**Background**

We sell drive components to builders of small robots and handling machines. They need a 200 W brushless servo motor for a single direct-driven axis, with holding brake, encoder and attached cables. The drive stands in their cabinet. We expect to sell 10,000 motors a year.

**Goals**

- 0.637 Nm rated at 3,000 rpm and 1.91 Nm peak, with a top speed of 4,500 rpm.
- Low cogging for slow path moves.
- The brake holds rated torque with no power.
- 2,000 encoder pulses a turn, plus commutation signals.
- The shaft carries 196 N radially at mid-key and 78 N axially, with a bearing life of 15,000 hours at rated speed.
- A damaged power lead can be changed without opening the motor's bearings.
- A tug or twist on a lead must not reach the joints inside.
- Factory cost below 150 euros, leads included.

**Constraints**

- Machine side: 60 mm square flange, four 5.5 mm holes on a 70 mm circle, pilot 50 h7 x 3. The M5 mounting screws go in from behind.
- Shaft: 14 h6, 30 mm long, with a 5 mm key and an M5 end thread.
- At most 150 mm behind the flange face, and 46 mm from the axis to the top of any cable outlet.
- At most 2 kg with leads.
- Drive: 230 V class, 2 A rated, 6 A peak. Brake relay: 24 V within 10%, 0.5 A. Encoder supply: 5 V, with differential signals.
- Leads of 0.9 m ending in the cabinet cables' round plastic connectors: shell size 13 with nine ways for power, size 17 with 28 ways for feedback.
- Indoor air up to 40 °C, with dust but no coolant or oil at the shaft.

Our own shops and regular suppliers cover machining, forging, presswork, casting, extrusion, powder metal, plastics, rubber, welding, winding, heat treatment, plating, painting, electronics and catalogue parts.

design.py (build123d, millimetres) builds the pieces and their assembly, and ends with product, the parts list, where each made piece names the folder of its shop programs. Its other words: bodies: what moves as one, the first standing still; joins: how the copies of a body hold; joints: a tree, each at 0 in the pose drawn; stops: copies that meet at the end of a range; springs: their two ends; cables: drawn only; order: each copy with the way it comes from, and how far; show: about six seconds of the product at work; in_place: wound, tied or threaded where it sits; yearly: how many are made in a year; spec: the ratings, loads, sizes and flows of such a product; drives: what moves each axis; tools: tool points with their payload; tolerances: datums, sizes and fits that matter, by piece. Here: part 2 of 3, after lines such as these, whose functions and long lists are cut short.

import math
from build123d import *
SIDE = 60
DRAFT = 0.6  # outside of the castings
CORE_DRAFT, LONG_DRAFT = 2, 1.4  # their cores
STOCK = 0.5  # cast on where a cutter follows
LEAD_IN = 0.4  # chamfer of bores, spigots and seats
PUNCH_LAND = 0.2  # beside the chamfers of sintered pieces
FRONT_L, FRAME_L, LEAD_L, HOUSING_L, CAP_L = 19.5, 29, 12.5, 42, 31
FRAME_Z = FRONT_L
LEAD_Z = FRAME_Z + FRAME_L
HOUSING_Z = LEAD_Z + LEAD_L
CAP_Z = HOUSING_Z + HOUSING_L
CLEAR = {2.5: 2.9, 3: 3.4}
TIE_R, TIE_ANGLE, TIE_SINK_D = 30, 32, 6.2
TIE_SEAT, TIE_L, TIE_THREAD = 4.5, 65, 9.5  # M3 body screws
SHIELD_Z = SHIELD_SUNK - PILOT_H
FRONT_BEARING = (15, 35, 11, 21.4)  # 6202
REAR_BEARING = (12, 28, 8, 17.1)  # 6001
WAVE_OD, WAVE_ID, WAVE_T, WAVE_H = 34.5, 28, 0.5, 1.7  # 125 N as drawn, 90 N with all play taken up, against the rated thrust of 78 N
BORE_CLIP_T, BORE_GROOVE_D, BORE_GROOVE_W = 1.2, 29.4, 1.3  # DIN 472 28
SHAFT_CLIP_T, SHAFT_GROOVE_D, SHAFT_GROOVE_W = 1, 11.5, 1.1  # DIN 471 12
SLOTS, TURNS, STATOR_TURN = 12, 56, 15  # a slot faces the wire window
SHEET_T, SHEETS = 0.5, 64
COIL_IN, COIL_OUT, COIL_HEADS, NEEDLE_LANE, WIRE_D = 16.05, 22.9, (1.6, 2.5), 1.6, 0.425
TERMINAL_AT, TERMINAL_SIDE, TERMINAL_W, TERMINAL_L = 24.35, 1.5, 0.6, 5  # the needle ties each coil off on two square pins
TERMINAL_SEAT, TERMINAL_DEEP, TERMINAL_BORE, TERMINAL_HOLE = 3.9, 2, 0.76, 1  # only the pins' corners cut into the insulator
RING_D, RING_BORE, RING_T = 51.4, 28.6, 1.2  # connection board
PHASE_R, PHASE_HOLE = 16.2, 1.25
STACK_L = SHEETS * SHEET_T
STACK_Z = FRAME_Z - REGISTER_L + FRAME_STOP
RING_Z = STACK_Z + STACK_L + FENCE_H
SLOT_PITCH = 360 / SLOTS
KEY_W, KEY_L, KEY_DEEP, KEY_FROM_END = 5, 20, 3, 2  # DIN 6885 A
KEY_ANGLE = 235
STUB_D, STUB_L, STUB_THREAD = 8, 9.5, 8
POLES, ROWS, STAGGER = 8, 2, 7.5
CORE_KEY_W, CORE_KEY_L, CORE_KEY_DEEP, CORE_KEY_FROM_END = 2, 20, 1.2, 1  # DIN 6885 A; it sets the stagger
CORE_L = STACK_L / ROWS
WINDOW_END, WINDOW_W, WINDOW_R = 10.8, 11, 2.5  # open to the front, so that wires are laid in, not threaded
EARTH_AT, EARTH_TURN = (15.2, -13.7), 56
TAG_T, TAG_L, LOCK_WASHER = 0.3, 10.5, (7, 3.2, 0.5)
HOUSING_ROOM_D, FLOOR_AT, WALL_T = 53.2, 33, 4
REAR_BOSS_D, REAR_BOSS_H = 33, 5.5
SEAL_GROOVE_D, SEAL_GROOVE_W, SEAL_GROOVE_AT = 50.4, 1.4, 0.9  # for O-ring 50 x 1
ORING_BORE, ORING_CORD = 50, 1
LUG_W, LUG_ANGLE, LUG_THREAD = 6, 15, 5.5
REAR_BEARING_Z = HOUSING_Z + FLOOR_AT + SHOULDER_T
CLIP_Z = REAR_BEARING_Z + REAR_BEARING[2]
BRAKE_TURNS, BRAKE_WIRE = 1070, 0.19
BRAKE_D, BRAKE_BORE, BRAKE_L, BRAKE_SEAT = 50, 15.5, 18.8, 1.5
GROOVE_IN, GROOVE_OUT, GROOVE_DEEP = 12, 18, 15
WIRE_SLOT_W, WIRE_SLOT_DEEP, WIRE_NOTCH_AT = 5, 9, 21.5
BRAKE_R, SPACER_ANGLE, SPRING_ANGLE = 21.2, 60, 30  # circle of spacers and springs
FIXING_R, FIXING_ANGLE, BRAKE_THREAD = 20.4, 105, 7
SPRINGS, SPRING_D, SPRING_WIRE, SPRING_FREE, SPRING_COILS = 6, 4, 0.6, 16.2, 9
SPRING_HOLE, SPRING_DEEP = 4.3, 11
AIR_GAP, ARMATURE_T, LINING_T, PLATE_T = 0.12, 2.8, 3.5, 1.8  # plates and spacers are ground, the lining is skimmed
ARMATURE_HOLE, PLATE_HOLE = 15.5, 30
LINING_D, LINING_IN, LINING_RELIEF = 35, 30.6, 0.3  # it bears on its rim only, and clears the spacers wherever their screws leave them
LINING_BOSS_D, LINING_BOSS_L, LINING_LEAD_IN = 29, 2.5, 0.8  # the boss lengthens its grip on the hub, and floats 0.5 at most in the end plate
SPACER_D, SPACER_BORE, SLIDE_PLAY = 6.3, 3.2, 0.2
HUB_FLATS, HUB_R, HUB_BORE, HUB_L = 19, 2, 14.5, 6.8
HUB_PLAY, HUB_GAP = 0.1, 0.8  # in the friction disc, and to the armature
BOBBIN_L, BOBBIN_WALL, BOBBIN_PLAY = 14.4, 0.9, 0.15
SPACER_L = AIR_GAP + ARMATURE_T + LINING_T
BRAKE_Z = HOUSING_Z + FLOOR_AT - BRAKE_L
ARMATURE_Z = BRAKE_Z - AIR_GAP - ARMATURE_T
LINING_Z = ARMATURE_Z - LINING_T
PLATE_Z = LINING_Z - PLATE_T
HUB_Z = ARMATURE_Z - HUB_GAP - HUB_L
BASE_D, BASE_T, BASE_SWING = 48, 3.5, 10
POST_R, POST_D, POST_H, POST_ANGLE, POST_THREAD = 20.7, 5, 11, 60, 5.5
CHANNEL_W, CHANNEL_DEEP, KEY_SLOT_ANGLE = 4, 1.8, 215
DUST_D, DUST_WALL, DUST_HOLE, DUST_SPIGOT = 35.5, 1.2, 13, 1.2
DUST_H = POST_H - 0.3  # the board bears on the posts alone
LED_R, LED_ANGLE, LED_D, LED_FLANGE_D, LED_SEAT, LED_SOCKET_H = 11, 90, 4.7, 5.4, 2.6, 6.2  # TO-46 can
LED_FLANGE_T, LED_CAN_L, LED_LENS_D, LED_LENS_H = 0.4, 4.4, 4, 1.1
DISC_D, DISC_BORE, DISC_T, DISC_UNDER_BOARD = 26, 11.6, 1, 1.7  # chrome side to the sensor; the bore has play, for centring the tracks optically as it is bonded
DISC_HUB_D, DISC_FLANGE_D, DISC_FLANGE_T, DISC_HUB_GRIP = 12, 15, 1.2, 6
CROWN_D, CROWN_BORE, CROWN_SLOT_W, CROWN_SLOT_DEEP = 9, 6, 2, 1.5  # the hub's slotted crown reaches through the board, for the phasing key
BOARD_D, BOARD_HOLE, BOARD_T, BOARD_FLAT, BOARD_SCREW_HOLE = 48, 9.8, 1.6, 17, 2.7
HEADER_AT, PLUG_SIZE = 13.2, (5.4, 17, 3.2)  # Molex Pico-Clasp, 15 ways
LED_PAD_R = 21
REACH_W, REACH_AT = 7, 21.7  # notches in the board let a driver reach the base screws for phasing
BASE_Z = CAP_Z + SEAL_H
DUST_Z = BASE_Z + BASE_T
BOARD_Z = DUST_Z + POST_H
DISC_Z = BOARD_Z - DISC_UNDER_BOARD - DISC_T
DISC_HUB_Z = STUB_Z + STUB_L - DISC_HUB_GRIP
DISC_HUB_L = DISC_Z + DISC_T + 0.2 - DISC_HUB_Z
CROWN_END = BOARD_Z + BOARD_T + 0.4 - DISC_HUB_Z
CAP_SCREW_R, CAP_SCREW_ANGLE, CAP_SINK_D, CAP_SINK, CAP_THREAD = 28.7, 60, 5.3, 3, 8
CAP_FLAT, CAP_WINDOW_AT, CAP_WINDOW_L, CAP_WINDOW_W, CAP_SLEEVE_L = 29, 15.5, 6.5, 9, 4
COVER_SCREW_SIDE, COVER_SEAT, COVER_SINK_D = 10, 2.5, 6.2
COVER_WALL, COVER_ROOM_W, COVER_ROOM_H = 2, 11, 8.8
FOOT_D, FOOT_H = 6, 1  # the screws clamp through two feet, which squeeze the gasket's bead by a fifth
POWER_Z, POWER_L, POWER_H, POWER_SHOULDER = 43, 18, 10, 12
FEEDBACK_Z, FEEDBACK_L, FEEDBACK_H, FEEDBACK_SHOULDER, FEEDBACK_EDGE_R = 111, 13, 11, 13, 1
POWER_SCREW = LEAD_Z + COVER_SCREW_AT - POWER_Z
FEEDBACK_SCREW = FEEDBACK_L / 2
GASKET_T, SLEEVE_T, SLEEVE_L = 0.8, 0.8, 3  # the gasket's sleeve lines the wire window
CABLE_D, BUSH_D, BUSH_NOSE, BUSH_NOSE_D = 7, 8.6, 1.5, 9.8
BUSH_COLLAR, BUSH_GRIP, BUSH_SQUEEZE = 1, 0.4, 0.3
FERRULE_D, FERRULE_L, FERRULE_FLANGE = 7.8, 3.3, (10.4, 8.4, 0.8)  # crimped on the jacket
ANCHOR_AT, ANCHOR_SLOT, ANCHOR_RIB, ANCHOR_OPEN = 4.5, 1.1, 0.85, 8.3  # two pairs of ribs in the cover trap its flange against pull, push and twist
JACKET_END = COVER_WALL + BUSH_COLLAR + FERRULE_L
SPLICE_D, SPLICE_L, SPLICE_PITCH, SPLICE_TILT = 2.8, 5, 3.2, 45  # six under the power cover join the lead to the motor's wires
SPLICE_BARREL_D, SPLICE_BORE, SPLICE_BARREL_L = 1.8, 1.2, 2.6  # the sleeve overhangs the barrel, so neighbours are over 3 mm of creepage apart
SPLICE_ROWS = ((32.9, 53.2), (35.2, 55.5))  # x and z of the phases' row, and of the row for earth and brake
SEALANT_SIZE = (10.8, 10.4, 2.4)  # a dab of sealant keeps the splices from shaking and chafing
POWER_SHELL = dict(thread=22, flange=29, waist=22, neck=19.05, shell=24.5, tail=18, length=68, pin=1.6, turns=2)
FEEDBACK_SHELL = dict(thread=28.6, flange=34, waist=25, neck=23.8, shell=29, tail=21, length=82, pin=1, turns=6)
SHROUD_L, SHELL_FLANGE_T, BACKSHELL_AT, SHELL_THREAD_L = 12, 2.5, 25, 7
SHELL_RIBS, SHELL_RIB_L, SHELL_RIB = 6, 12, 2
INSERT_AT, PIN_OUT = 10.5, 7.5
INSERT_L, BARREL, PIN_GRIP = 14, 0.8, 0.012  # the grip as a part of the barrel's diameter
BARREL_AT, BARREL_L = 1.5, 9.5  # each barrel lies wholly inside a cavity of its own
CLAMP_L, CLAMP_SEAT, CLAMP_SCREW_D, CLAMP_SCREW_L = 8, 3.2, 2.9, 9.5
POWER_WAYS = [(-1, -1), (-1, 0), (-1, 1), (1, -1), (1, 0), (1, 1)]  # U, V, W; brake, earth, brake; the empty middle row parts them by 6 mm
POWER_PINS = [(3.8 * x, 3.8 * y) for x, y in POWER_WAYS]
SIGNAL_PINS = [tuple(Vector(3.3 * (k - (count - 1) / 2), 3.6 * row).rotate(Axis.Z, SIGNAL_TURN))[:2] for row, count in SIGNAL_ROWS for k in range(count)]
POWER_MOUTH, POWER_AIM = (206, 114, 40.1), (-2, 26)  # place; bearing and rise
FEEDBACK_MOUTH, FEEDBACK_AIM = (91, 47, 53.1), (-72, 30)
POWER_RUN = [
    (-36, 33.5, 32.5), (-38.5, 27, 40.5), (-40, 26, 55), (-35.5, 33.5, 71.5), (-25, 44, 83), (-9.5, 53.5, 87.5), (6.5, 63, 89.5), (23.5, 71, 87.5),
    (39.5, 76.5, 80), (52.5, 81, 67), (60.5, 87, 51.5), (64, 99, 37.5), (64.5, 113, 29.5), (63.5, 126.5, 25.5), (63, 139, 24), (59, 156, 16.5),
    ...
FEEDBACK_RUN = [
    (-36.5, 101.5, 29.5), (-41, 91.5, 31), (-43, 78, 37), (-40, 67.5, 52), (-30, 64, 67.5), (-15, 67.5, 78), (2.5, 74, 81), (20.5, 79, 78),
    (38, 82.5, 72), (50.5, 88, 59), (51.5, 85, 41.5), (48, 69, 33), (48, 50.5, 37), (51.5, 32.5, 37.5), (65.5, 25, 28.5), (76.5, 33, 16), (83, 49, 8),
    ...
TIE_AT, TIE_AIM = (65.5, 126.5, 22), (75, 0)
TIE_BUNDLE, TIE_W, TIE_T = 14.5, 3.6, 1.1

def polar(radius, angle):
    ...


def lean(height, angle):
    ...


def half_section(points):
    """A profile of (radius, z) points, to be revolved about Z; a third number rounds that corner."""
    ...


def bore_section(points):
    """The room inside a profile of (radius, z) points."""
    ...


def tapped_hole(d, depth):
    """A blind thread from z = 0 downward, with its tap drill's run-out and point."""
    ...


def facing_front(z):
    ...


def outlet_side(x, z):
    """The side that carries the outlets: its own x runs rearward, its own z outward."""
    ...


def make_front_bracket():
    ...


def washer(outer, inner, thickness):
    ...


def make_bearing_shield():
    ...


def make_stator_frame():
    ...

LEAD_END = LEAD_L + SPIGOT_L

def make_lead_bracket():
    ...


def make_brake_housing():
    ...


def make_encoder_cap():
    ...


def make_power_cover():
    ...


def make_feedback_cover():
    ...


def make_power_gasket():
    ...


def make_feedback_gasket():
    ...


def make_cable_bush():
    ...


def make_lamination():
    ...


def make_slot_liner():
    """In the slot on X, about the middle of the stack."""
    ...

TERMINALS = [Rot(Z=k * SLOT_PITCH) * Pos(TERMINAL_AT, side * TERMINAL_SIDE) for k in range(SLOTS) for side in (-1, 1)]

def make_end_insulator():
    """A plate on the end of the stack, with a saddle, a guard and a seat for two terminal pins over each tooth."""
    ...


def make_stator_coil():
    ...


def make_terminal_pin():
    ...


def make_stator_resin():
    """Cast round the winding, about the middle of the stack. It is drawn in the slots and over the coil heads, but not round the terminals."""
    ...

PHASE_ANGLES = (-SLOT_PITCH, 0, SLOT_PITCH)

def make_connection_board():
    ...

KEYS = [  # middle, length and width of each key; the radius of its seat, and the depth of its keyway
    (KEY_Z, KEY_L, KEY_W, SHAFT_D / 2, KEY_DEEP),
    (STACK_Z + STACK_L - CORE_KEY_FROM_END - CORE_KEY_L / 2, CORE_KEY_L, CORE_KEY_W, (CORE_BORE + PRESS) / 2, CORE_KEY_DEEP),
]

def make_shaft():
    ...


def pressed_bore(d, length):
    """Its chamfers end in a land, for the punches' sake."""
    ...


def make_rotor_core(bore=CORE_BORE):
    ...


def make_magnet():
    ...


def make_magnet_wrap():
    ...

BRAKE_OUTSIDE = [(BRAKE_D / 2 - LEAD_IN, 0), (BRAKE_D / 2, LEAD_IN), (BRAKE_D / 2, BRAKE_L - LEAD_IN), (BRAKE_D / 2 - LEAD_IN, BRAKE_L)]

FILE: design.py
def make_brake_body():
    with BuildPart() as body:
        revolve(bore_section(BRAKE_OUTSIDE), Axis.Z)
        Hole(BRAKE_BORE / 2)
        with BuildSketch():  # coil groove
            Circle(GROOVE_OUT)
            Circle(GROOVE_IN, mode=Mode.SUBTRACT)
        extrude(amount=GROOVE_DEEP, mode=Mode.SUBTRACT)
        with BuildSketch():  # way out for the coil's leads
            with Locations((BRAKE_R, 0)):
                Rectangle(2 * (BRAKE_R - GROOVE_IN) - 2, WIRE_SLOT_W)
        extrude(amount=WIRE_SLOT_DEEP, mode=Mode.SUBTRACT)
        with PolarLocations(BRAKE_R, SPRINGS, SPRING_ANGLE):
            Hole(SPRING_HOLE / 2, SPRING_DEEP)
        with PolarLocations(BRAKE_R, 3, SPACER_ANGLE), Locations(facing_front(0)):
            add(tapped_hole(3, BRAKE_THREAD), mode=Mode.SUBTRACT)
        with Locations((0, 0, BRAKE_L)), PolarLocations(FIXING_R, 3, FIXING_ANGLE):
            add(tapped_hole(3, BRAKE_THREAD), mode=Mode.SUBTRACT)
    return body.part


BOBBIN_IN, BOBBIN_OUT = GROOVE_IN + BOBBIN_PLAY, GROOVE_OUT - BOBBIN_PLAY


def make_brake_bobbin():
    tube, slope = BOBBIN_IN + BOBBIN_WALL + 0.15, 0.1
    with BuildPart() as bobbin:
        revolve(half_section([
            (BOBBIN_IN + 0.15, 0), (BOBBIN_OUT, 0), (BOBBIN_OUT, BOBBIN_WALL), (tube, BOBBIN_WALL + slope), (tube, BOBBIN_L - BOBBIN_WALL - slope),
            (BOBBIN_OUT, BOBBIN_L - BOBBIN_WALL), (BOBBIN_OUT, BOBBIN_L), (BOBBIN_IN, BOBBIN_L),
        ]), Axis.Z)
    return bobbin.part


def make_brake_coil():
    return washer(2 * BOBBIN_OUT - 0.4, 2 * (BOBBIN_IN + BOBBIN_WALL + 0.15), BOBBIN_L - 2 * BOBBIN_WALL - 0.2)


def make_brake_spring():
    return washer(SPRING_D, SPRING_D - 2 * SPRING_WIRE, SPRING_DEEP + AIR_GAP)


def brake_plate(hole):
    """The outline that armature and end plate share, with a notch for the coil's leads."""
    with BuildSketch() as face:
        Circle(BRAKE_D / 2)
        Circle(hole / 2, mode=Mode.SUBTRACT)
        with Locations((WIRE_NOTCH_AT + WIRE_SLOT_W, 0)):
            SlotOverall(2 * WIRE_SLOT_W + 2, WIRE_SLOT_W, mode=Mode.SUBTRACT)
    return face.sketch


def make_armature():
    with BuildPart() as armature:
        extrude(brake_plate(ARMATURE_HOLE), amount=ARMATURE_T)
        with BuildSketch():  # it slides on the three spacers, which take the torque
            with PolarLocations(BRAKE_R + SPACER_D / 2, 3, SPACER_ANGLE):
                SlotCenterToCenter(SPACER_D, SPACER_D + SLIDE_PLAY)
        extrude(amount=ARMATURE_T, mode=Mode.SUBTRACT)
    return armature.part


def make_end_plate():
    with BuildPart() as plate:
        extrude(brake_plate(PLATE_HOLE), amount=PLATE_T)
        with PolarLocations(BRAKE_R, 3, SPACER_ANGLE):
            Hole(CLEAR[3] / 2)
    return plate.part


def make_brake_spacer():
    return washer(SPACER_D, SPACER_BORE, SPACER_L)


def make_friction_disc(stock=0):
    flats, boss = HUB_FLATS + HUB_PLAY - 4 * stock, LINING_BOSS_D / 2
    with BuildPart() as disc:
        face = [(LINING_IN / 2 - LINING_RELIEF, LINING_RELIEF), (LINING_IN / 2 + stock, -stock), (LINING_D / 2, -stock)]
        revolve(bore_section([(boss - lean(LINING_BOSS_L, CORE_DRAFT), -LINING_BOSS_L), (boss, LINING_RELIEF), *face, *[(r, LINING_T - z) for r, z in face[::-1]]]), Axis.Z)
        with BuildSketch(Plane.XY.offset(-LINING_BOSS_L)):  # lead-in for the hub
            RectangleRounded(HUB_FLATS + HUB_PLAY + 2 * LINING_LEAD_IN, HUB_FLATS + HUB_PLAY + 2 * LINING_LEAD_IN, HUB_R + LINING_LEAD_IN)
        extrude(amount=LINING_LEAD_IN + 4 * stock, taper=45, mode=Mode.SUBTRACT)
        with BuildSketch(Plane.XY.offset(-LINING_BOSS_L)):
            RectangleRounded(flats, flats, HUB_R - 2 * stock)
        extrude(amount=LINING_BOSS_L + LINING_T, taper=1 if stock else 0, mode=Mode.SUBTRACT)
    return disc.part


def make_brake_hub(bore=HUB_BORE):
    with BuildPart() as hub:
        with BuildSketch():
            RectangleRounded(HUB_FLATS, HUB_FLATS, HUB_R)
        extrude(amount=HUB_L - LEAD_IN)
        with BuildSketch(Plane.XY.offset(HUB_L - LEAD_IN)):  # lead-in for the friction disc
            RectangleRounded(HUB_FLATS - 2 * PUNCH_LAND, HUB_FLATS - 2 * PUNCH_LAND, HUB_R - PUNCH_LAND)
        extrude(amount=LEAD_IN, taper=40)
        revolve(bore_section(pressed_bore(bore, HUB_L)), Axis.Z, mode=Mode.SUBTRACT)
    return hub.part


# ======== Encoder

def base_casting():
    with BuildPart() as casting:
        slope = lean(BASE_T + STOCK, CORE_DRAFT)
        bore = REAR_BOSS_D / 2 - STOCK
        revolve(half_section([(bore, -STOCK), (BASE_D / 2, -STOCK), (BASE_D / 2 - slope, BASE_T), (bore + slope, BASE_T)]), Axis.Z)
        with BuildSketch(Plane.XY.offset(BASE_T)):  # posts for the board
            with PolarLocations(POST_R, 3, POST_ANGLE):
                Circle(POST_D / 2 + lean(POST_H, 1.5))
        extrude(amount=POST_H + STOCK, taper=1.5)
        with BuildSketch(Plane.XY.offset(BASE_T)):  # the slots let it turn for phasing
            with PolarLocations(POST_R, 3, LUG_ANGLE):
                SlotCenterToCenter(lean(POST_R, BASE_SWING), CLEAR[2.5] + 0.4, rotation=90)
        extrude(amount=-BASE_T - STOCK, taper=3, mode=Mode.SUBTRACT)
        with BuildSketch(Plane.XY.offset(BASE_T)):  # channels for the LED's wires and the dust ring's key
            with PolarLocations(POST_R - 1, 2, LED_ANGLE, 2 * (KEY_SLOT_ANGLE - LED_ANGLE)):
                Rectangle(12, CHANNEL_W)
        extrude(amount=-CHANNEL_DEEP, taper=3, mode=Mode.SUBTRACT)
    return casting.part


BASE_BORE = [(REAR_BOSS_D / 2 + LEAD_IN, 0), (REAR_BOSS_D / 2, LEAD_IN), (REAR_BOSS_D / 2, BASE_T)]


def make_encoder_base():
    with BuildPart() as base:
        add(base_casting())
        split(bisect_by=Plane.XY, keep=Keep.TOP)
        split(bisect_by=Plane.XY.offset(BASE_T + POST_H), keep=Keep.BOTTOM)
        revolve(bore_section(BASE_BORE), Axis.Z, mode=Mode.SUBTRACT)
        with Locations((0, 0, BASE_T + POST_H)), PolarLocations(POST_R, 3, POST_ANGLE):
            add(tapped_hole(2.5, POST_THREAD), mode=Mode.SUBTRACT)
    return base.part


def make_dust_ring():
    outer, spigot, slope = DUST_D / 2, REAR_BOSS_D / 2 - 0.1, lean(DUST_H, DRAFT)
    with BuildPart() as ring:
        revolve(half_section([
            (DUST_HOLE / 2, 0), (spigot - DUST_WALL, 0), (spigot - DUST_WALL + 0.1, -DUST_SPIGOT), (spigot - 0.1, -DUST_SPIGOT), (spigot, 0), (outer, 0),
            (outer - slope, DUST_H), (outer - DUST_WALL, DUST_H), (outer - DUST_WALL - slope, DUST_WALL), (DUST_HOLE / 2, DUST_WALL),
        ]), Axis.Z)
        with BuildSketch():  # key
            with PolarLocations(outer - 1, 1, KEY_SLOT_ANGLE):
                Rectangle(2, CHANNEL_W - 0.2)
        extrude(amount=-DUST_SPIGOT, taper=3)
        with BuildSketch():  # gap for the LED's wires
            with PolarLocations(spigot, 1, LED_ANGLE):
                Rectangle(4, CHANNEL_W)
        extrude(amount=-DUST_SPIGOT, mode=Mode.SUBTRACT)
        with BuildSketch(Plane.XY.offset(DUST_WALL)):  # the LED's socket
            with PolarLocations(LED_R, 1, LED_ANGLE):
                Circle(LED_FLANGE_D / 2 + DUST_WALL)
        extrude(amount=LED_SOCKET_H - DUST_WALL, taper=1)
        with BuildSketch():
            with PolarLocations(LED_R, 1, LED_ANGLE):
                Circle(LED_FLANGE_D / 2 + 0.15)
        extrude(amount=LED_SEAT, taper=1, mode=Mode.SUBTRACT)
        with BuildSketch(Plane.XY.offset(LED_SEAT)):
            with PolarLocations(LED_R, 1, LED_ANGLE):
                Circle(LED_D / 2 + 0.1)
        extrude(amount=LED_SOCKET_H - LED_SEAT, taper=1, mode=Mode.SUBTRACT)
    return ring.part


DISC_SEAT = DISC_Z - DISC_HUB_Z
DISC_HUB_OUTSIDE = [
    (DISC_HUB_D / 2, 0), (DISC_HUB_D / 2, DISC_SEAT - DISC_FLANGE_T), (DISC_FLANGE_D / 2, DISC_SEAT - DISC_FLANGE_T), (DISC_FLANGE_D / 2, DISC_SEAT),
    (DISC_BORE / 2 - 0.05, DISC_SEAT), (DISC_BORE / 2 - 0.05, DISC_HUB_L - 0.3), (DISC_BORE / 2 - 0.35, DISC_HUB_L),
    (CROWN_D / 2, DISC_HUB_L), (CROWN_D / 2, CROWN_END - 0.3), (CROWN_D / 2 - 0.3, CROWN_END),
]
DISC_HUB_INSIDE = [(STUB_D / 2 + LEAD_IN, 0), (STUB_D / 2, LEAD_IN), (STUB_D / 2, DISC_HUB_GRIP)]


def make_disc_hub():
    with BuildPart() as hub:
        revolve(bore_section(DISC_HUB_OUTSIDE), Axis.Z)
        revolve(bore_section(DISC_HUB_INSIDE), Axis.Z, mode=Mode.SUBTRACT)
        with Locations((0, 0, CROWN_END)):
            CounterBoreHole(CLEAR[3] / 2, CROWN_BORE / 2, CROWN_END - DISC_HUB_L)
            Box(2 * CROWN_D, CROWN_SLOT_W, 2 * CROWN_SLOT_DEEP, mode=Mode.SUBTRACT)
    return hub.part


def make_code_disc():
    return washer(DISC_D, DISC_BORE, DISC_T)


def make_encoder_board():
    with BuildPart() as board:
        add(washer(BOARD_D, BOARD_HOLE, BOARD_T))
        split(bisect_by=Plane.YZ.offset(BOARD_FLAT), keep=Keep.BOTTOM)  # the wires pass here, and the driver for the first base screw
        with BuildSketch():
            with PolarLocations(REACH_AT + REACH_W / 2, 2, LUG_ANGLE + 120, 240):
                SlotCenterToCenter(REACH_W, REACH_W)
        extrude(amount=BOARD_T, mode=Mode.SUBTRACT)
        with PolarLocations(POST_R, 3, POST_ANGLE):
            Hole(BOARD_SCREW_HOLE / 2)
    return board.part


# ======== Bought parts

def make_led():
    with BuildPart() as led:
        Cylinder(LED_FLANGE_D / 2, LED_FLANGE_T, align=(Align.CENTER, Align.CENTER, Align.MIN))
        Cylinder(LED_D / 2, LED_CAN_L, align=(Align.CENTER, Align.CENTER, Align.MIN))
        with BuildSketch(Plane.XZ):  # collimating lens
            with Locations((0, LED_CAN_L)):
                Ellipse(LED_LENS_D / 2, LED_LENS_H)
            Rectangle(LED_D, 2 * LED_CAN_L, align=(Align.MIN, Align.MIN), mode=Mode.INTERSECT)
        revolve(axis=Axis.Z)
        with GridLocations(2.54, 0, 2, 1):
            Box(0.45, 0.45, LED_SEAT - LED_FLANGE_T + 1.2, align=(Align.CENTER, Align.CENTER, Align.MAX))
    return led.part


def make_encoder_plug():
    with BuildPart() as plug:
        Box(*PLUG_SIZE, align=(Align.CENTER, Align.CENTER, Align.MIN))
        chamfer(plug.faces().sort_by(Axis.Z)[-1].edges().filter_by(Axis.X), 0.6)  # it enters one way up only
    return plug.part


def make_inner_ring(bearing):
    bore, _, width, shoulder = bearing
    with BuildPart() as ring:
        add(washer(shoulder, bore, width))
        chamfer(ring.edges().filter_by(GeomType.CIRCLE).group_by(SortBy.RADIUS)[0], 0.3)
        with Locations((0, 0, width / 2)):  # raceway
            Torus(shoulder / 2 + 1.2, 2.02, mode=Mode.SUBTRACT)
    return ring.part


def make_outer_ring(bearing):
    """With its balls and seals."""
    _, outside, width, shoulder = bearing
    land, inner = outside / 2 - 2.6, shoulder / 2 + 0.05
    with BuildPart() as ring:
        revolve(half_section([
            (inner, 0.3), (land, 0.3), (land, 0), (outside / 2 - 0.3, 0), (outside / 2, 0.3),
            (outside / 2, width - 0.3), (outside / 2 - 0.3, width), (land, width), (land, width - 0.3), (inner, width - 0.3),
        ]), Axis.Z)
        with Locations((0, 0, width / 2)):  # the balls' track
            Torus(shoulder / 2 + 1.2, 2)
    return ring.part


def make_wave_washer():
    def wave(radius):
        rise = (WAVE_H - WAVE_T) / 2
        return Edge.make_spline([(*polar(radius, a), rise + rise * math.cos(math.radians(3 * a))) for a in range(0, 360, 10)], periodic=True)

    with BuildPart() as spring:
        extrude(Face.make_surface_from_curves(wave(WAVE_ID / 2), wave(WAVE_OD / 2)), amount=WAVE_T, dir=(0, 0, 1))
    return spring.part


def make_bore_circlip():
    outer = BORE_GROOVE_D / 2
    with BuildPart() as clip:
        with BuildSketch():
            Circle(outer)
            with Locations((0, -0.6)):
                Circle(outer - 2.3, mode=Mode.SUBTRACT)
            with Locations((0, -outer)):
                Rectangle(13, 10)
            Circle(outer, mode=Mode.INTERSECT)
            Rectangle(5.4, 2 * outer, align=(Align.CENTER, Align.MAX), mode=Mode.SUBTRACT)
            with Locations((0, 3.3 - outer)), GridLocations(9.2, 0, 2, 1):  # plier holes
                Circle(1, mode=Mode.SUBTRACT)
        extrude(amount=BORE_CLIP_T)
    return clip.part


def make_shaft_circlip():
    inner = SHAFT_GROOVE_D / 2
    with BuildPart() as clip:
        with BuildSketch():
            with Locations((0, 0.35)):
                Circle(inner + 1.45)
            Rectangle(10, 2 * inner, align=(Align.CENTER, Align.MAX))
            Circle(inner + 3.3, mode=Mode.INTERSECT)
            Circle(inner, mode=Mode.SUBTRACT)
            Rectangle(3.3, 3 * inner, align=(Align.CENTER, Align.MAX), mode=Mode.SUBTRACT)
            with Locations((0, -6.5)), GridLocations(6.7, 0, 2, 1):  # plier holes
                Circle(0.85, mode=Mode.SUBTRACT)
        extrude(amount=SHAFT_CLIP_T)
    return clip.part


def make_key(length, width):
    with BuildPart() as key:
        with BuildSketch():
            SlotOverall(length, width)
        extrude(amount=width)
        chamfer(key.edges().filter_by(Plane.XY), 0.1 + 0.04 * width)
    return key.part


def make_ferrule():
    """As crimped, about the middle of its flange."""
    with BuildPart() as ferrule:
        Box(*FERRULE_FLANGE)
        with Locations((0, 0, JACKET_END - ANCHOR_AT)):
            Cylinder(FERRULE_D / 2, FERRULE_L, align=(Align.CENTER, Align.CENTER, Align.MAX))
        Hole((CABLE_D - BUSH_GRIP) / 2)
    return ferrule.part


def make_splice():
    with BuildPart() as barrel:
        Cylinder(SPLICE_BARREL_D / 2, SPLICE_BARREL_L)
        Hole(SPLICE_BORE / 2)
    return barrel.part


def make_splice_sleeve():
    with BuildPart() as sleeve:
        Cylinder(SPLICE_D / 2, SPLICE_L)
        chamfer(sleeve.edges().filter_by(GeomType.CIRCLE), 0.3)
        Hole(SPLICE_BARREL_D / 2)
    return sleeve.part


SPLICES = [Pos(x, k * SPLICE_PITCH, z) * Rot(Y=-SPLICE_TILT) for x, z in SPLICE_ROWS for k in (-1, 0, 1)]


def make_splice_sealant():
    """It stands on the gasket, round the middle of the splices; in the motor's axes."""
    with BuildPart() as dab:
        with Locations(SPLICES[1]):
            Box(*SEALANT_SIZE)
        fillet(dab.edges(), 0.5)
        split(bisect_by=Plane.YZ.offset(SIDE / 2 + GASKET_T), keep=Keep.TOP)
        with Locations(*SPLICES):
            Cylinder(SPLICE_D / 2, SPLICE_L, mode=Mode.SUBTRACT)
    return dab.part


def make_o_ring():
    with BuildPart() as ring:
        Torus((ORING_BORE + ORING_CORD) / 2, ORING_CORD / 2)
    return ring.part


def make_earth_tag():
    with BuildPart() as tag:
        with BuildSketch():
            Circle(5.5 / 2)
            with Locations((TAG_L / 2, 0)):
                SlotCenterToCenter(TAG_L, 3)
            Circle(3.2 / 2, mode=Mode.SUBTRACT)
            with Locations((TAG_L, 0)):
                Circle(0.7, mode=Mode.SUBTRACT)
        extrude(amount=TAG_T)
    return tag.part


HEADS = {  # diameter, height, rounding, and the socket's width across flats (none: a cross recess)
    ("ISO4762", 2.5): (4.5, 2.5, 0.25, 2), ("ISO4762", 3): (5.5, 3, 0.3, 2.5), ("ISO7380", 3): (5.7, 1.65, 1.35, 2),
    ("ISO7045", 2.5): (5, 2.1, 1.1, None), ("ISO7045", 3): (5.6, 2.4, 1.3, None), ("TAPPING", 2.9): (5.5, 2.4, 1.1, None),
}


def make_screw(standard, d, length):
    head_d, head_h, rounding, socket = HEADS[standard, d]
    with BuildPart() as screw:
        Cylinder(head_d / 2, head_h, align=(Align.CENTER, Align.CENTER, Align.MIN))
        fillet(screw.edges().sort_by(Axis.Z)[-1], rounding)
        Cylinder(d / 2, length, align=(Align.CENTER, Align.CENTER, Align.MAX))
        chamfer(screw.edges().sort_by(Axis.Z)[0], 0.12 * d)
        with BuildSketch(Plane.XY.offset(head_h)):
            if socket:
                RegularPolygon(socket / 2, 6, major_radius=False)
            else:
                Rectangle(0.9 * d, 0.22 * d)
                Rectangle(0.22 * d, 0.9 * d)
        extrude(amount=-0.55 * head_h, mode=Mode.SUBTRACT)
    return screw.part


def make_receptacle(shell, pins):
    """Its mouth lies at z = 0 and opens toward +z."""
    crest, neck, end = shell["thread"] / 2, shell["neck"] / 2, -BACKSHELL_AT - SHELL_THREAD_L
    coupling = [(crest - dip, -1.5 - 1.6 * turn - along) for turn in range(shell["turns"]) for dip, along in ((0, 0), (0.8, 0.6), (0.8, 0.8), (0, 1.4))]
    with BuildPart() as housing:
        revolve(half_section([
            (0, -INSERT_AT), (crest - 2, -INSERT_AT), (crest - 2, -0.4), (crest - 1.6, 0), (crest - 0.4, 0), (crest, -0.4), *coupling[:-1], (crest - 0.8, -SHROUD_L),
            (shell["flange"] / 2, -SHROUD_L), (shell["flange"] / 2, -SHROUD_L - SHELL_FLANGE_T), (shell["waist"] / 2, -SHROUD_L - SHELL_FLANGE_T), (shell["waist"] / 2, -BACKSHELL_AT),
            (neck, -BACKSHELL_AT), (neck, end), (neck - 2, end), (neck - 2, -INSERT_AT - INSERT_L), (0, -INSERT_AT - INSERT_L),
        ]), Axis.Z)
        with Locations((0, crest - 2, 0)):  # polarising keyway
            Box(2.5, 1.4, 2 * INSERT_AT, mode=Mode.SUBTRACT)
        with Locations(*pins), Locations(facing_front(-INSERT_AT - INSERT_L)):
            CounterBoreHole(shell["pin"] / 2 + 0.05, (shell["pin"] + BARREL) * (1 - PIN_GRIP) / 2, INSERT_L - BARREL_AT)
    return housing.part


def clamp_screw_side(shell):
    return shell["tail"] / 2 - 1


def clamp_half(shell, hole):
    """Half of the cable clamp, on the +y side of the cable, from z = 0 to CLAMP_L."""
    with BuildPart() as half:
        with BuildSketch():
            Circle(shell["tail"] / 2)
            RectangleRounded(2 * clamp_screw_side(shell) + 7, 13, 2)
            Circle((CABLE_D - BUSH_GRIP) / 2, mode=Mode.SUBTRACT)
            split(bisect_by=Plane.XZ.offset(-0.5), keep=Keep.BOTTOM)
        extrude(amount=CLAMP_L)
        with Locations(Location((0, CLAMP_SEAT, CLAMP_L / 2), (-90, 0, 0))), GridLocations(2 * clamp_screw_side(shell), 0, 2, 1):
            Hole(hole / 2)
            if hole > CLAMP_SCREW_D:
                Cylinder(3, shell["tail"], align=(Align.CENTER, Align.CENTER, Align.MIN), mode=Mode.SUBTRACT)
    return half.part


def make_backshell(shell):
    outer, neck, tail = shell["shell"] / 2, shell["neck"] / 2, shell["tail"] / 2
    grip, end = -BACKSHELL_AT - SHELL_RIB_L, CLAMP_L - shell["length"]
    with BuildPart() as rib:
        Cylinder(SHELL_RIB / 2, SHELL_RIB_L)
        fillet(rib.edges().filter_by(GeomType.CIRCLE), 0.4 * SHELL_RIB)
    with BuildPart() as backshell:
        revolve(half_section([
            (neck, -BACKSHELL_AT), (outer, -BACKSHELL_AT), (outer, grip), (tail, end), (CABLE_D / 2 + 0.5, end), (CABLE_D / 2 + 0.5, end + 2), (tail - 1.5, end + 2), (neck, grip),
        ]), Axis.Z)
        with Locations((0, 0, -BACKSHELL_AT - SHELL_RIB_L / 2)), PolarLocations(outer + 0.1, SHELL_RIBS):
            add(rib.part)
        with Locations(Location((0, 0, -shell["length"]), (0, 0, 180))):
            add(clamp_half(shell, 2.3))
    return backshell.part


def make_clamp(shell):
    return clamp_half(shell, CLAMP_SCREW_D + 0.3)


def make_pin(shell):
    with BuildPart() as pin:
        Cylinder(shell["pin"] / 2, PIN_OUT, align=(Align.CENTER, Align.CENTER, Align.MIN))
        fillet(pin.edges().sort_by(Axis.Z)[-1], 0.4 * shell["pin"])
        Cylinder(shell["pin"] / 2, BARREL_AT, align=(Align.CENTER, Align.CENTER, Align.MAX))
        with Locations((0, 0, -BARREL_AT)):  # crimp barrel
            Cylinder((shell["pin"] + BARREL) / 2, BARREL_L, align=(Align.CENTER, Align.CENTER, Align.MAX))
    return pin.part


def make_cable_tie():
    with BuildPart() as tie:
        with Locations((0, 0, -TIE_W / 2)):
            add(washer(TIE_BUNDLE + 2 * TIE_T, TIE_BUNDLE, TIE_W))
        with Locations((TIE_BUNDLE / 2 + 2.3, 0)):  # ratchet head
            Box(4.4, 6, 6.2)
    return tie.part


# ======== Places

MOTOR = Plane((0, 0, SIDE / 2), x_dir=(-1, 0, 0), z_dir=(0, 1, 0)).location


def at(z, angle=0, radius=0):
    """A place in the motor, whose z points rearward."""
    return MOTOR * Rot(Z=angle) * Pos(radius, 0, z)


def around(z, count, angle=0, radius=0):
    return [at(z, angle + k * 360 / count, radius) for k in range(count)]


def aimed(mouth, bearing, rise):
    way = Vector(*polar(math.cos(math.radians(rise)), bearing), math.sin(math.radians(rise)))
    return Plane(mouth, x_dir=Vector(-1, -1, 1).cross(way), z_dir=way).location


FLIP = Rot(X=180)
POWER_OUTLET = MOTOR * outlet_side(SIDE / 2 + FOOT_H, POWER_Z).location
FEEDBACK_OUTLET = MOTOR * outlet_side(CAP_FLAT + FOOT_H, FEEDBACK_Z).location
POWER_PLUG, FEEDBACK_PLUG = aimed(POWER_MOUTH, *POWER_AIM), aimed(FEEDBACK_MOUTH, *FEEDBACK_AIM)
EARTH = MOTOR * Pos(*EARTH_AT, LEAD_Z + LEAD_END) * Rot(Z=EARTH_TURN)
SIDES = (-1, 1)
ROW_ANGLES = [KEY_ANGLE + side * STAGGER / 2 for side in SIDES]
KEY_PLACES = [at(0, KEY_ANGLE) * outlet_side(radius - deep, middle).location for middle, _, _, radius, deep in KEYS]

if __name__ == "__main__":
    lamination, coil, insulator = make_lamination(), make_stator_coil(), make_end_insulator()
    liner, terminal, splice, sleeve = make_slot_liner(), make_terminal_pin(), make_splice(), make_splice_sleeve()

    core, magnet, spring, spacer, bush = make_rotor_core(), make_magnet(), make_brake_spring(), make_brake_spacer(), make_cable_bush()
    body_screw, cap_screw, base_screw = make_screw("ISO4762", 3, TIE_L), make_screw("ISO4762", 2.5, 35), make_screw("ISO7045", 2.5, 8)
    fixing_screw, plate_screw, board_screw = make_screw("ISO4762", 3, 10), make_screw("ISO7380", 3, 14), make_screw("ISO7045", 2.5, 6)
    cover_screw, clamp_screw = make_screw("ISO7045", 3, 8), make_screw("TAPPING", CLAMP_SCREW_D, CLAMP_SCREW_L)
    power_pin, signal_pin, ferrule = make_pin(POWER_SHELL), make_pin(FEEDBACK_SHELL), make_ferrule()
    outlets = ((POWER_OUTLET, POWER_SCREW), (FEEDBACK_OUTLET, FEEDBACK_SCREW))
    plugs = ((POWER_PLUG, POWER_SHELL), (FEEDBACK_PLUG, FEEDBACK_SHELL))
    assembly = Compound(children=[
        at(0) * make_front_bracket(),  # Front bracket-1
        at(SHIELD_Z) * make_bearing_shield(),  # Bearing shield-1
        at(FRAME_Z) * make_stator_frame(),  # Stator frame-1
        at(LEAD_Z) * make_lead_bracket(),  # Lead bracket-1
        at(HOUSING_Z) * make_brake_housing(),  # Brake housing-1
        at(CAP_Z) * make_encoder_cap(),  # Encoder cap-1
        *[place * FLIP * body_screw for place in around(TIE_SEAT, 4, TIE_ANGLE, TIE_R)],  # Body screw
        *[place * cap_screw for place in around(CAP_Z + CAP_L - CAP_SINK, 4, CAP_SCREW_ANGLE, CAP_SCREW_R)],  # Cap screw
        at(CAP_Z + SEAL_GROOVE_AT + SEAL_GROOVE_W / 2) * make_o_ring(),  # Cap O-ring-1
        *[at(STACK_Z + k * SHEET_T, STATOR_TURN) * lamination for k in range(SHEETS)],  # Lamination
        at(STACK_Z, STATOR_TURN) * FLIP * insulator,  # End insulator-1
        at(STACK_Z + STACK_L, STATOR_TURN) * insulator,  # End insulator-2
        *[place * liner for place in around(STACK_Z + STACK_L / 2, SLOTS, STATOR_TURN + SLOT_PITCH / 2)],  # Slot liner
        *[at(STACK_Z + STACK_L + TERMINAL_SEAT - TERMINAL_DEEP, STATOR_TURN) * place * terminal for place in TERMINALS],  # Terminal pin
        *[place * coil for place in around(STACK_Z + STACK_L / 2, SLOTS, STATOR_TURN)],  # Stator coil
        at(STACK_Z + STACK_L / 2, STATOR_TURN) * make_stator_resin(),  # Stator resin-1
        at(RING_Z) * make_connection_board(),  # Connection board-1
        EARTH * make_earth_tag(),  # Earth tag-1
        EARTH * Pos(Z=TAG_T) * washer(*LOCK_WASHER),  # Earth washer-1
        EARTH * Pos(Z=TAG_T + LOCK_WASHER[2]) * make_screw("ISO7045", 3, 4),  # Earth screw-1
        at(0, KEY_ANGLE) * make_shaft(),  # Shaft-1
        KEY_PLACES[0] * make_key(KEY_L, KEY_W),  # Key-1
        KEY_PLACES[1] * make_key(CORE_KEY_L, CORE_KEY_W),  # Core key-1
        at(STACK_Z, ROW_ANGLES[0]) * core,  # Rotor core-1
        at(STACK_Z + STACK_L, ROW_ANGLES[1]) * FLIP * core,  # Rotor core-2
        *[place * magnet for row, angle in enumerate(ROW_ANGLES) for place in around(STACK_Z + row * CORE_L, POLES, angle)],  # Magnet
        at(STACK_Z) * make_magnet_wrap(),  # Magnet wrap-1
        at(0) * make_wave_washer(),  # Wave washer-1
        at(WAVE_H) * make_inner_ring(FRONT_BEARING),  # Front bearing inner ring-1
        at(WAVE_H) * make_outer_ring(FRONT_BEARING),  # Front bearing outer ring-1
        at(REAR_BEARING_Z) * make_inner_ring(REAR_BEARING),  # Rear bearing inner ring-1
        at(REAR_BEARING_Z) * make_outer_ring(REAR_BEARING),  # Rear bearing outer ring-1
        at(CLIP_Z) * make_bore_circlip(),  # Bore circlip-1
        at(CLIP_Z) * make_shaft_circlip(),  # Shaft circlip-1
        at(BRAKE_Z) * make_brake_body(),  # Brake body-1
        at(BRAKE_Z + GROOVE_DEEP - BOBBIN_L) * make_brake_bobbin(),  # Brake bobbin-1
        at(BRAKE_Z + GROOVE_DEEP - BOBBIN_L + BOBBIN_WALL + 0.1) * make_brake_coil(),  # Brake coil-1
        *[place * spring for place in around(BRAKE_Z - AIR_GAP, SPRINGS, SPRING_ANGLE, BRAKE_R)],  # Brake spring
        *[place * spacer for place in around(LINING_Z, 3, SPACER_ANGLE, BRAKE_R)],  # Brake spacer
        at(ARMATURE_Z) * make_armature(),  # Armature-1
        at(LINING_Z) * make_friction_disc(),  # Friction disc-1
        at(PLATE_Z) * make_end_plate(),  # End plate-1
        at(HUB_Z) * make_brake_hub(),  # Brake hub-1
        *[place * FLIP * plate_screw for place in around(PLATE_Z, 3, SPACER_ANGLE, BRAKE_R)],  # Plate screw
        *[place * fixing_screw for place in around(HOUSING_Z + FLOOR_AT + WALL_T, 3, FIXING_ANGLE, FIXING_R)],  # Brake screw
        at(BASE_Z) * make_encoder_base(),  # Encoder base-1
        *[place * base_screw for place in around(DUST_Z, 3, LUG_ANGLE, POST_R)],  # Base screw
        at(DUST_Z) * make_dust_ring(),  # Dust ring-1
        at(DUST_Z + LED_SEAT - LED_FLANGE_T, LED_ANGLE, LED_R) * Rot(Z=90) * make_led(),  # Encoder LED-1
        at(DISC_HUB_Z) * make_disc_hub(),  # Disc hub-1
        at(DISC_Z) * make_code_disc(),  # Code disc-1
        at(DISC_HUB_Z + DISC_HUB_L) * fixing_screw,  # Disc screw-1
        at(BOARD_Z) * make_encoder_board(),  # Encoder board-1
        *[place * board_screw for place in around(BOARD_Z + BOARD_T, 3, POST_ANGLE, POST_R)],  # Board screw
        at(BOARD_Z + BOARD_T, 0, HEADER_AT) * make_encoder_plug(),  # Encoder plug-1
        POWER_OUTLET * Pos(Z=-FOOT_H) * make_power_gasket(),  # Power gasket-1
        POWER_OUTLET * make_power_cover(),  # Power cover-1
        FEEDBACK_OUTLET * Pos(Z=-FOOT_H) * make_feedback_gasket(),  # Feedback gasket-1
        FEEDBACK_OUTLET * make_feedback_cover(),  # Feedback cover-1
        *[outlet * bush for outlet, _ in outlets],  # Cable bush
        *[outlet * Plane.YZ.offset(ANCHOR_AT).location * Pos(Y=BUSH_D / 2) * ferrule for outlet, _ in outlets],  # Ferrule
        *[MOTOR * place * splice for place in SPLICES],  # Splice
        *[MOTOR * place * sleeve for place in SPLICES],  # Splice sleeve
        MOTOR * make_splice_sealant(),  # Splice sealant-1
        *[outlet * Pos(x, side * COVER_SCREW_SIDE, COVER_SEAT) * cover_screw for outlet, x in outlets for side in SIDES],  # Cover screw
        POWER_PLUG * make_receptacle(POWER_SHELL, POWER_PINS),  # Power receptacle-1
        POWER_PLUG * make_backshell(POWER_SHELL),  # Power backshell-1
        POWER_PLUG * Pos(Z=-POWER_SHELL["length"]) * make_clamp(POWER_SHELL),  # Power clamp-1
        *[POWER_PLUG * Pos(x, y, -INSERT_AT) * power_pin for x, y in POWER_PINS],  # Power pin
        FEEDBACK_PLUG * make_receptacle(FEEDBACK_SHELL, SIGNAL_PINS),  # Feedback receptacle-1
        FEEDBACK_PLUG * make_backshell(FEEDBACK_SHELL),  # Feedback backshell-1
        FEEDBACK_PLUG * Pos(Z=-FEEDBACK_SHELL["length"]) * make_clamp(FEEDBACK_SHELL),  # Feedback clamp-1
        *[FEEDBACK_PLUG * Pos(x, y, -INSERT_AT) * signal_pin for x, y in SIGNAL_PINS],  # Signal pin
        *[plug * Pos(side * clamp_screw_side(shell), CLAMP_SEAT, CLAMP_L / 2 - shell["length"]) * Rot(X=-90) * clamp_screw for plug, shell in plugs for side in SIDES],  # Clamp screw
        aimed(TIE_AT, *TIE_AIM) * Rot(Z=180) * make_cable_tie(),  # Cable tie-1
    ])


# ======== The product

def copies(piece, count, first=1):
    return [f"{piece}-{k}" for k in range(first, first + count)]


def spot(place, x=0, y=0, z=0):
    return [round(v, 3) for v in (place * Pos(x, y, z)).position]


def heading(place, x=0, y=0, z=1):
    return [round(b - a, 3) for a, b in zip(spot(place), spot(place, x, y, z))]


def cable(d, finish, points):
    """A cable through these points, each passed on the circle through its neighbours."""
    p = [Vector(*point) for point in points]
    legs = [b - a for a, b in zip(p, p[1:])]
    ways = [legs[0], *(a * (b.length / a.length) + b * (a.length / b.length) for a, b in zip(legs, legs[1:])), legs[-1]]
    return {"d": d, "finish": finish, "through": [["frame", list(point), [round(v, 3) for v in way.normalized()]] for point, way in zip(points, ways)]}


def jacket(finish, outlet, run, plug, shell):
    """A lead's sheath, which carries no current: it is stripped back inside cover and backshell, where its cores go on."""
    start = [spot(outlet, x, 0, BUSH_D / 2) for x in (JACKET_END, COVER_WALL, -BUSH_NOSE)]
    end = [spot(plug, z=along - shell["length"]) for along in (0, CLAMP_L, 2 * CLAMP_L)]
    return cable(CABLE_D, finish, [*start, *run, *end])


POWER_LEAD = jacket("#1d1c1c rubber", POWER_OUTLET, POWER_RUN, POWER_PLUG, POWER_SHELL)
FEEDBACK_LEAD = jacket("#474a36 rubber", FEEDBACK_OUTLET, FEEDBACK_RUN, FEEDBACK_PLUG, FEEDBACK_SHELL)


def lead_core(d, colour, in_motor, lead, plug, pin):
    """A core from its terminal in the motor, along inside its lead's jacket, to the crimp barrel of its pin."""
    points = [spot(MOTOR, *point) for point in in_motor]
    across = Vector(0, 0, 1)
    aside = Vector(*points[-1]) - Vector(*lead["through"][0][1])
    for _, middle, way in lead["through"][1:]:
        onward = Vector(*way)
        across = (across - onward * across.dot(onward)).normalized()
        points.append([round(v, 2) for v in Vector(*middle) + across * aside.Z + across.cross(onward) * aside.X])
    back, barrel = -INSERT_AT - INSERT_L, -INSERT_AT - BARREL_AT - BARREL_L
    return cable(d, f"{colour} plastic", [*points, *[spot(plug, *pin, z) for z in (back - 9, back, barrel)]])


CABLE_X = SIDE / 2 + FOOT_H + BUSH_D / 2


def into_splice(k, side):
    """From the motor's side of a splice (1), or from the lead's (-1), through its barrel, in which the two wires lie side by side."""
    return [spot(SPLICES[k], z=side * along / 2) for along in (SPLICE_L, 0, -SPLICE_BARREL_L)]


POWER_COLOURS = ("red", "white", "black", "yellow", "green", "yellow")


def motor_wires():
    """Short 600 V fluoropolymer wires from the board's U, V, W, the brake coil and the earth tag, through the window to the splices."""
    low, high, wires = RING_Z + RING_T + 0.7, LEAD_Z + WINDOW_END - SLEEVE_T - 0.7, []
    for angle, y in zip(PHASE_ANGLES, (-2.2, 0, 2.2)):
        pad = polar(PHASE_R, angle)
        wires.append((1.3, [(*pad, low - 0.2), (19, 0.2 * pad[1] + y, low), (23, y, low), (26.5, y, low), (28.8, 1.2 * y, low - 0.4)]))
    for y, lane in ((-0.7, -3.3), (0.7, 3.3)):
        from_coil = [(BOBBIN_OUT - 0.2, y, BRAKE_Z + 7.5), (19, y, BRAKE_Z + 7.5), (21.8, y, BRAKE_Z + 6.3), (23, y, BRAKE_Z + 3.5), (23, y, PLATE_Z)]
        wires.append((1.1, [*from_coil, (22.7, 0.4 * lane, 62), (23.7, 0.75 * lane, 58.8), (26.5, lane, high), (30.8, lane, high)]))
    eye = [a + b for a, b in zip(EARTH_AT, polar(TAG_L, EARTH_TURN))]
    wires.insert(4, (1.3, [(*eye, LEAD_Z + LEAD_END), (20.6, -3.6, 60.4), (22.4, -1.6, 58.3), (26.5, -1.1, high), (30.8, -0.3, high)]))
    return [cable(d, f"{colour} plastic", [spot(MOTOR, *point) for point in (*way, *into_splice(k, 1))]) for k, ((d, way), colour) in enumerate(zip(wires, POWER_COLOURS))]


def power_cores():
    """The black lead's six cores, from the splices to the pins."""
    cores = []
    for k, (colour, pin) in enumerate(zip(POWER_COLOURS, POWER_PINS)):
        row, side = POWER_WAYS[k]
        way = [*into_splice(k, -1)[::-1], (CABLE_X + 1.1 * row, 1.7 * side, POWER_Z + JACKET_END)]
        cores.append(lead_core(1.1 if colour == "yellow" else 1.6, colour, way, POWER_LEAD, POWER_PLUG, pin))
    return cores


def feedback_cores():
    """Supply, six pairs and the screen's drain wire; an arch beside the plug lets the cap come off, and is too short to reach the turning crown."""
    mouth, level, cores = HEADER_AT + PLUG_SIZE[0] / 2, BOARD_Z + BOARD_T + PLUG_SIZE[2] / 2, []
    for k, colour in enumerate(("red", "black", *["blue", "green", "yellow", "brown", "grey", "white"] * 2, "grey")):
        y, lift = k - 7, 0.4 * (-1) ** k
        slack = [(mouth + out, y, level + rise) for out, rise in ((0, 0), (1.6, 0.8), (2.2, 2.4), (2.3, 4.1), (3, 5.7), (4.7, 6.4), (6.4, 5.7))]
        way = [(mouth - 0.5, y, level), *slack, (23, 0.93 * y, level + 4), (22.8, 0.55 * y, 122.7), (25.4, 0.4 * y, 119.5 + lift), (30.4, 0.36 * y, 119.3 + lift)]
        cores.append((0.7, colour, [*way, (32.9 + lift, 0.33 * y, 118.3 + lift), (33.9 + lift, 0.3 * y, FEEDBACK_Z + JACKET_END)]))
    return [lead_core(*core, FEEDBACK_LEAD, FEEDBACK_PLUG, pin) for core, pin in zip(cores, SIGNAL_PINS)]


def led_wire(y, colour):
    level = DUST_Z - 1
    way = [(LED_R, y, level), (16, y, level), (18.4, y, level), (20.2, y, level + 0.8), (LED_PAD_R, y, level + 2.6), (LED_PAD_R, y, level + 6), (LED_PAD_R, y, BOARD_Z)]
    return cable(0.7, f"{colour} plastic", [spot(at(0, LED_ANGLE), *point) for point in way])


def made(folder, material, finish, **more):
    return {"folder": folder, "material": material, "finish": finish, **more}


def bought(name, material, finish, grams, **more):
    return {"bought": name, "material": material, "finish": finish, "grams": grams, **more}


def shell_thread(shell, male):
    """3/4-20 UNEF on shell size 13, 15/16-20 UNEF on size 17."""
    return [{"male": male, "d": shell["neck"], "pitch": 1.27, "from": [0, 0, -BACKSHELL_AT], "to": [0, 0, -BACKSHELL_AT - SHELL_THREAD_L]}]


def sized(d, z, size, **more):
    """The band of a round face, in its piece."""
    return {"at": [d / 2, 0, z], "size": size, **more}


def placed(radius, z, band, angle=0):
    """The band of a plane face, from its piece's first datum."""
    return {"at": [round(v, 3) for v in (*polar(radius, angle), z)], "place": band}


def put(what, way, travel):
    return {"put": what if isinstance(what, list) else [what], "from": way, "travel": travel}


FROM_REAR, FROM_FRONT, FROM_SIDE = [0, 1, 0], [0, -1, 0], [-1, 0, 0]
LAMINATIONS, COILS = copies("Lamination", SHEETS), copies("Stator coil", SLOTS)
LINERS, TERMINAL_PINS = copies("Slot liner", SLOTS), copies("Terminal pin", len(TERMINALS))
MAGNET_PLACES = [place for angle in ROW_ANGLES for place in around(0, POLES, angle)]
MAGNETS = copies("Magnet", POLES * ROWS)
CONNECTORS = (("Power", POWER_PLUG, copies("Power pin", len(POWER_PINS)), copies("Clamp screw", 2)),
              ("Feedback", FEEDBACK_PLUG, copies("Signal pin", len(SIGNAL_PINS)), copies("Clamp screw", 2, 3)))
THREADLOCKED = (
    (copies("Body screw", 4), "Brake housing-1"), (copies("Cap screw", 4), "Brake housing-1"), (copies("Base screw", 3), "Brake housing-1"),
    (copies("Plate screw", 3), "Brake body-1"), (copies("Brake screw", 3), "Brake body-1"), (copies("Board screw", 3), "Encoder base-1"),
    (["Disc screw-1"], "Shaft-1"), (copies("Cover screw", 2), "Lead bracket-1"), (copies("Cover screw", 2, 3), "Encoder cap-1"),
)
SPLICE = "nylon-insulated parallel crimp splice terminal, 600 V 9 A, 105 C"
PAINT, PLASTIC = "#17161a paint", "#1b1b1d plastic"

product = {
    "name": "Brushless servo motor",
    "yearly": 10000,
    "pieces": {
        "Front bracket": made("front_bracket", "aluminium A380", "aluminium", inside=PAINT),  # painted as cast, then turned bright on face and pilot; one finish
        "Bearing shield": made("bearing_shield", "steel DC01", "zinc steel"),
        "Stator frame": made("stator_frame", "aluminium 6063-T6", PAINT),
        "Lead bracket": made("lead_bracket", "aluminium A380", PAINT),
        "Brake housing": made("brake_housing", "aluminium A380", PAINT),
        "Encoder cap": made("encoder_cap", "aluminium A380", PAINT),
        "Power cover": made("power_cover", "PBT-GF30 V0", PLASTIC),
        "Feedback cover": made("feedback_cover", "PBT-GF30 V0", PLASTIC),
        "Power gasket": made("power_gasket", "rubber NBR", "black rubber"),
        "Feedback gasket": made("feedback_gasket", "rubber NBR", "black rubber"),
        "Cable bush": made("cable_bush", "rubber NBR", "black rubber"),
        "Lamination": made("lamination", "electrical steel M400-50A", "steel"),
        "End insulator": made("end_insulator", "PBT-GF30 V0", "white plastic"),
        "Slot liner": made("slot_liner", "PET", "#e8e4d4 plastic"),  # polyester insulating film, class B
        "Connection board": made("connection_board", "FR4", "green"),
        "Shaft": made("shaft", "steel C45", "bright steel"),
        "Rotor core": made("rotor_core", "sintered steel", "steel"),
        "Brake body": made("brake_body", "mild steel S235", "zinc steel"),
        "Brake bobbin": made("brake_bobbin", "PBT-GF30 V0", "white plastic"),
        "Brake spring": made("brake_spring", "spring steel", "steel"),
        "Brake spacer": made("brake_spacer", "sintered steel", "steel"),
        "Armature": made("armature", "mild steel S235", "steel"),
        "End plate": made("end_plate", "mild steel S235", "steel"),
        "Friction disc": made("friction_disc", "bakelite", "#5a4632 plastic"),  # resin-bonded lining
        "Brake hub": made("brake_hub", "sintered steel", "steel"),
        "Encoder base": made("encoder_base", "aluminium A380", "aluminium"),
        "Dust ring": made("dust_ring", "PBT-GF30", "black plastic"),
        "Disc hub": made("disc_hub", "aluminium 6061-T6", "aluminium"),
        "Encoder board": made("encoder_board", "FR4", "green"),
        # Wire and tape come on reels and are wound in place; each winding is drawn as one solid
        "Stator coil": bought(f"enamelled copper winding wire {WIRE_D} mm, class F, coil of {TURNS} turns, 230 V 2 A", "copper", "copper", 6.2),
        "Stator resin": bought("filled epoxy casting resin, class F", "epoxy", "#2a2724 plastic", 20),
        "Terminal pin": bought(f"square terminal pin, tinned brass, {TERMINAL_W} x {TERMINAL_W} x {TERMINAL_L}", "brass C260", "tin", 0.02),
        "Brake coil": bought(f"enamelled copper winding wire {BRAKE_WIRE} mm, class F, coil of {BRAKE_TURNS} turns, 24 V 9 W", "copper", "copper", 27),
        "Magnet": bought("neodymium arc magnet N42SH, R13.5 x R11 x 16, magnetised radially", "neodymium", "nickel", 2.4),
        "Magnet wrap": bought("glass banding tape 0.15 mm, epoxy impregnated", "glass fibre", "#b9b48a plastic", 0.7, flexible=True),
        "Code disc": bought("glass encoder disc 26 x 11.6 x 1, 1000 lines, index and 8-pole commutation tracks", "glass", "chrome", 1.7),
        "Encoder LED": bought("infrared encoder LED, 850 nm point source with collimating lens, TO-46, beam 3.6 mm within 0.6 degrees, 1.4 V 50 mA 0.07 W, 125 C", "glass", "nickel", 0.3),
        "Encoder plug": bought("Molex Pico-Clasp connector, 15 ways, keyed plug in its side-entry header, 50 V 1 A, 105 C", "PA6", "white plastic", 0.5),
        "Front bearing inner ring": {"bought": "BEARING 6202"},
        "Front bearing outer ring": {"bought": "BEARING 6202"},
        "Rear bearing inner ring": {"bought": "BEARING 6001"},
        "Rear bearing outer ring": {"bought": "BEARING 6001"},
        "Wave washer": bought("wave spring washer for bearing 6202, 34.5 x 28 x 0.5, free height 3.1, 125 N at 1.7", "spring steel", "bright steel", 1.25, flexible=True),
        "Bore circlip": bought("bore circlip DIN 472 28 x 1.2, groove 29.4 x 1.3", "spring steel", "blackened spring steel", 1.8, flexible=True),
        "Shaft circlip": bought("shaft circlip DIN 471 12 x 1, groove 11.5 x 1.1", "spring steel", "blackened spring steel", 0.5, flexible=True),
        "Key": bought("parallel key DIN6885 A 5 x 5 x 20, steel C45", "steel C45", "bright steel", 3.7),
        "Core key": bought("parallel key DIN6885 A 2 x 2 x 20, steel C45", "steel C45", "bright steel", 0.6),
        "Cap O-ring": {"bought": "ORING 50x1", "material": "rubber NBR"},
        "Ferrule": bought("flanged crimp ferrule for 7 mm cable, tinned brass, flange 10.4 x 8.4", "brass C260", "tin", 0.7),
        "Splice": bought(SPLICE, "copper", "tin", 0.033),
        "Splice sleeve": bought(SPLICE, "pa66", "natural white nylon", 0.02),
        "Splice sealant": bought("flexible polyurethane adhesive sealant, 130 C", "polyurethane", "#d8d8d2 rubber", 0.15),
        "Earth tag": bought("solder tag M3, straight", "brass C260", "tin", 0.1),
        "Body screw": {"bought": f"ISO4762 M3x{TIE_L}", "finish": "blackened steel"},
        "Cap screw": {"bought": "ISO4762 M2.5x35", "finish": "blackened steel"},
        "Base screw": {"bought": "ISO7045 M2.5x8"},  # the pan head bridges the base's slot
        "Brake screw": {"bought": "ISO4762 M3x10"},
        "Disc screw": {"bought": "ISO4762 M3x10"},
        "Plate screw": {"bought": "ISO7380 M3x14"},
        "Board screw": {"bought": "ISO7045 M2.5x6"},
        "Earth washer": {"bought": "DIN137 M3"},
        "Earth screw": {"bought": "ISO7045 M3x4"},
        "Cover screw": {"bought": "ISO7045 M3x8", "finish": "blackened steel"},
        "Clamp screw": {"bought": f"TAPPING {CLAMP_SCREW_D}x{CLAMP_SCREW_L}"},
        # Of the receptacles' 9 and 28 ways only the filled ones are drawn; the sixteenth signal pin is a spare
        "Power receptacle": bought("AMP CPC free-hanging connector, shell 13, 9 ways, 600 V 13 A", "PA6-GF30 V0", PLASTIC, 8, threads=shell_thread(POWER_SHELL, True)),
        "Power backshell": bought("AMP CPC cable clamp backshell, shell 13", "PA6-GF30 V0", PLASTIC, 7, threads=shell_thread(POWER_SHELL, False)),
        "Power clamp": bought("AMP CPC cable clamp saddle, shell 13", "PA6-GF30 V0", PLASTIC, 1),
        "Power pin": bought("crimp pin contact, size 16, gold plated, 13 A", "brass C260", "gold", 0.4),
        "Feedback receptacle": bought("AMP CPC free-hanging connector, shell 17, 28 ways, 250 V 5 A", "PA6-GF30 V0", PLASTIC, 13, threads=shell_thread(FEEDBACK_SHELL, True)),
        "Feedback backshell": bought("AMP CPC cable clamp backshell, shell 17", "PA6-GF30 V0", PLASTIC, 12, threads=shell_thread(FEEDBACK_SHELL, False)),
        "Feedback clamp": bought("AMP CPC cable clamp saddle, shell 17", "PA6-GF30 V0", PLASTIC, 1.5),
        "Signal pin": bought("crimp pin contact, size 20, gold plated, 5 A", "brass C260", "gold", 0.15),
        "Cable tie": bought("cable tie 3.6 x 140, nylon, 180 N", "pa66", "natural white nylon", 0.6, flexible=True),
    },
    "bodies": {
        "frame": ["Stator frame-1"],
        # The friction disc turns with the hub's flats but floats along them
        "rotor": ["Shaft-1", "Key-1", "Core key-1", *copies("Rotor core", ROWS), *MAGNETS, "Magnet wrap-1", "Front bearing inner ring-1", "Rear bearing inner ring-1",
                  "Shaft circlip-1", "Brake hub-1", "Friction disc-1", "Disc hub-1", "Code disc-1", "Disc screw-1"],
        "armature": ["Armature-1"],
    },
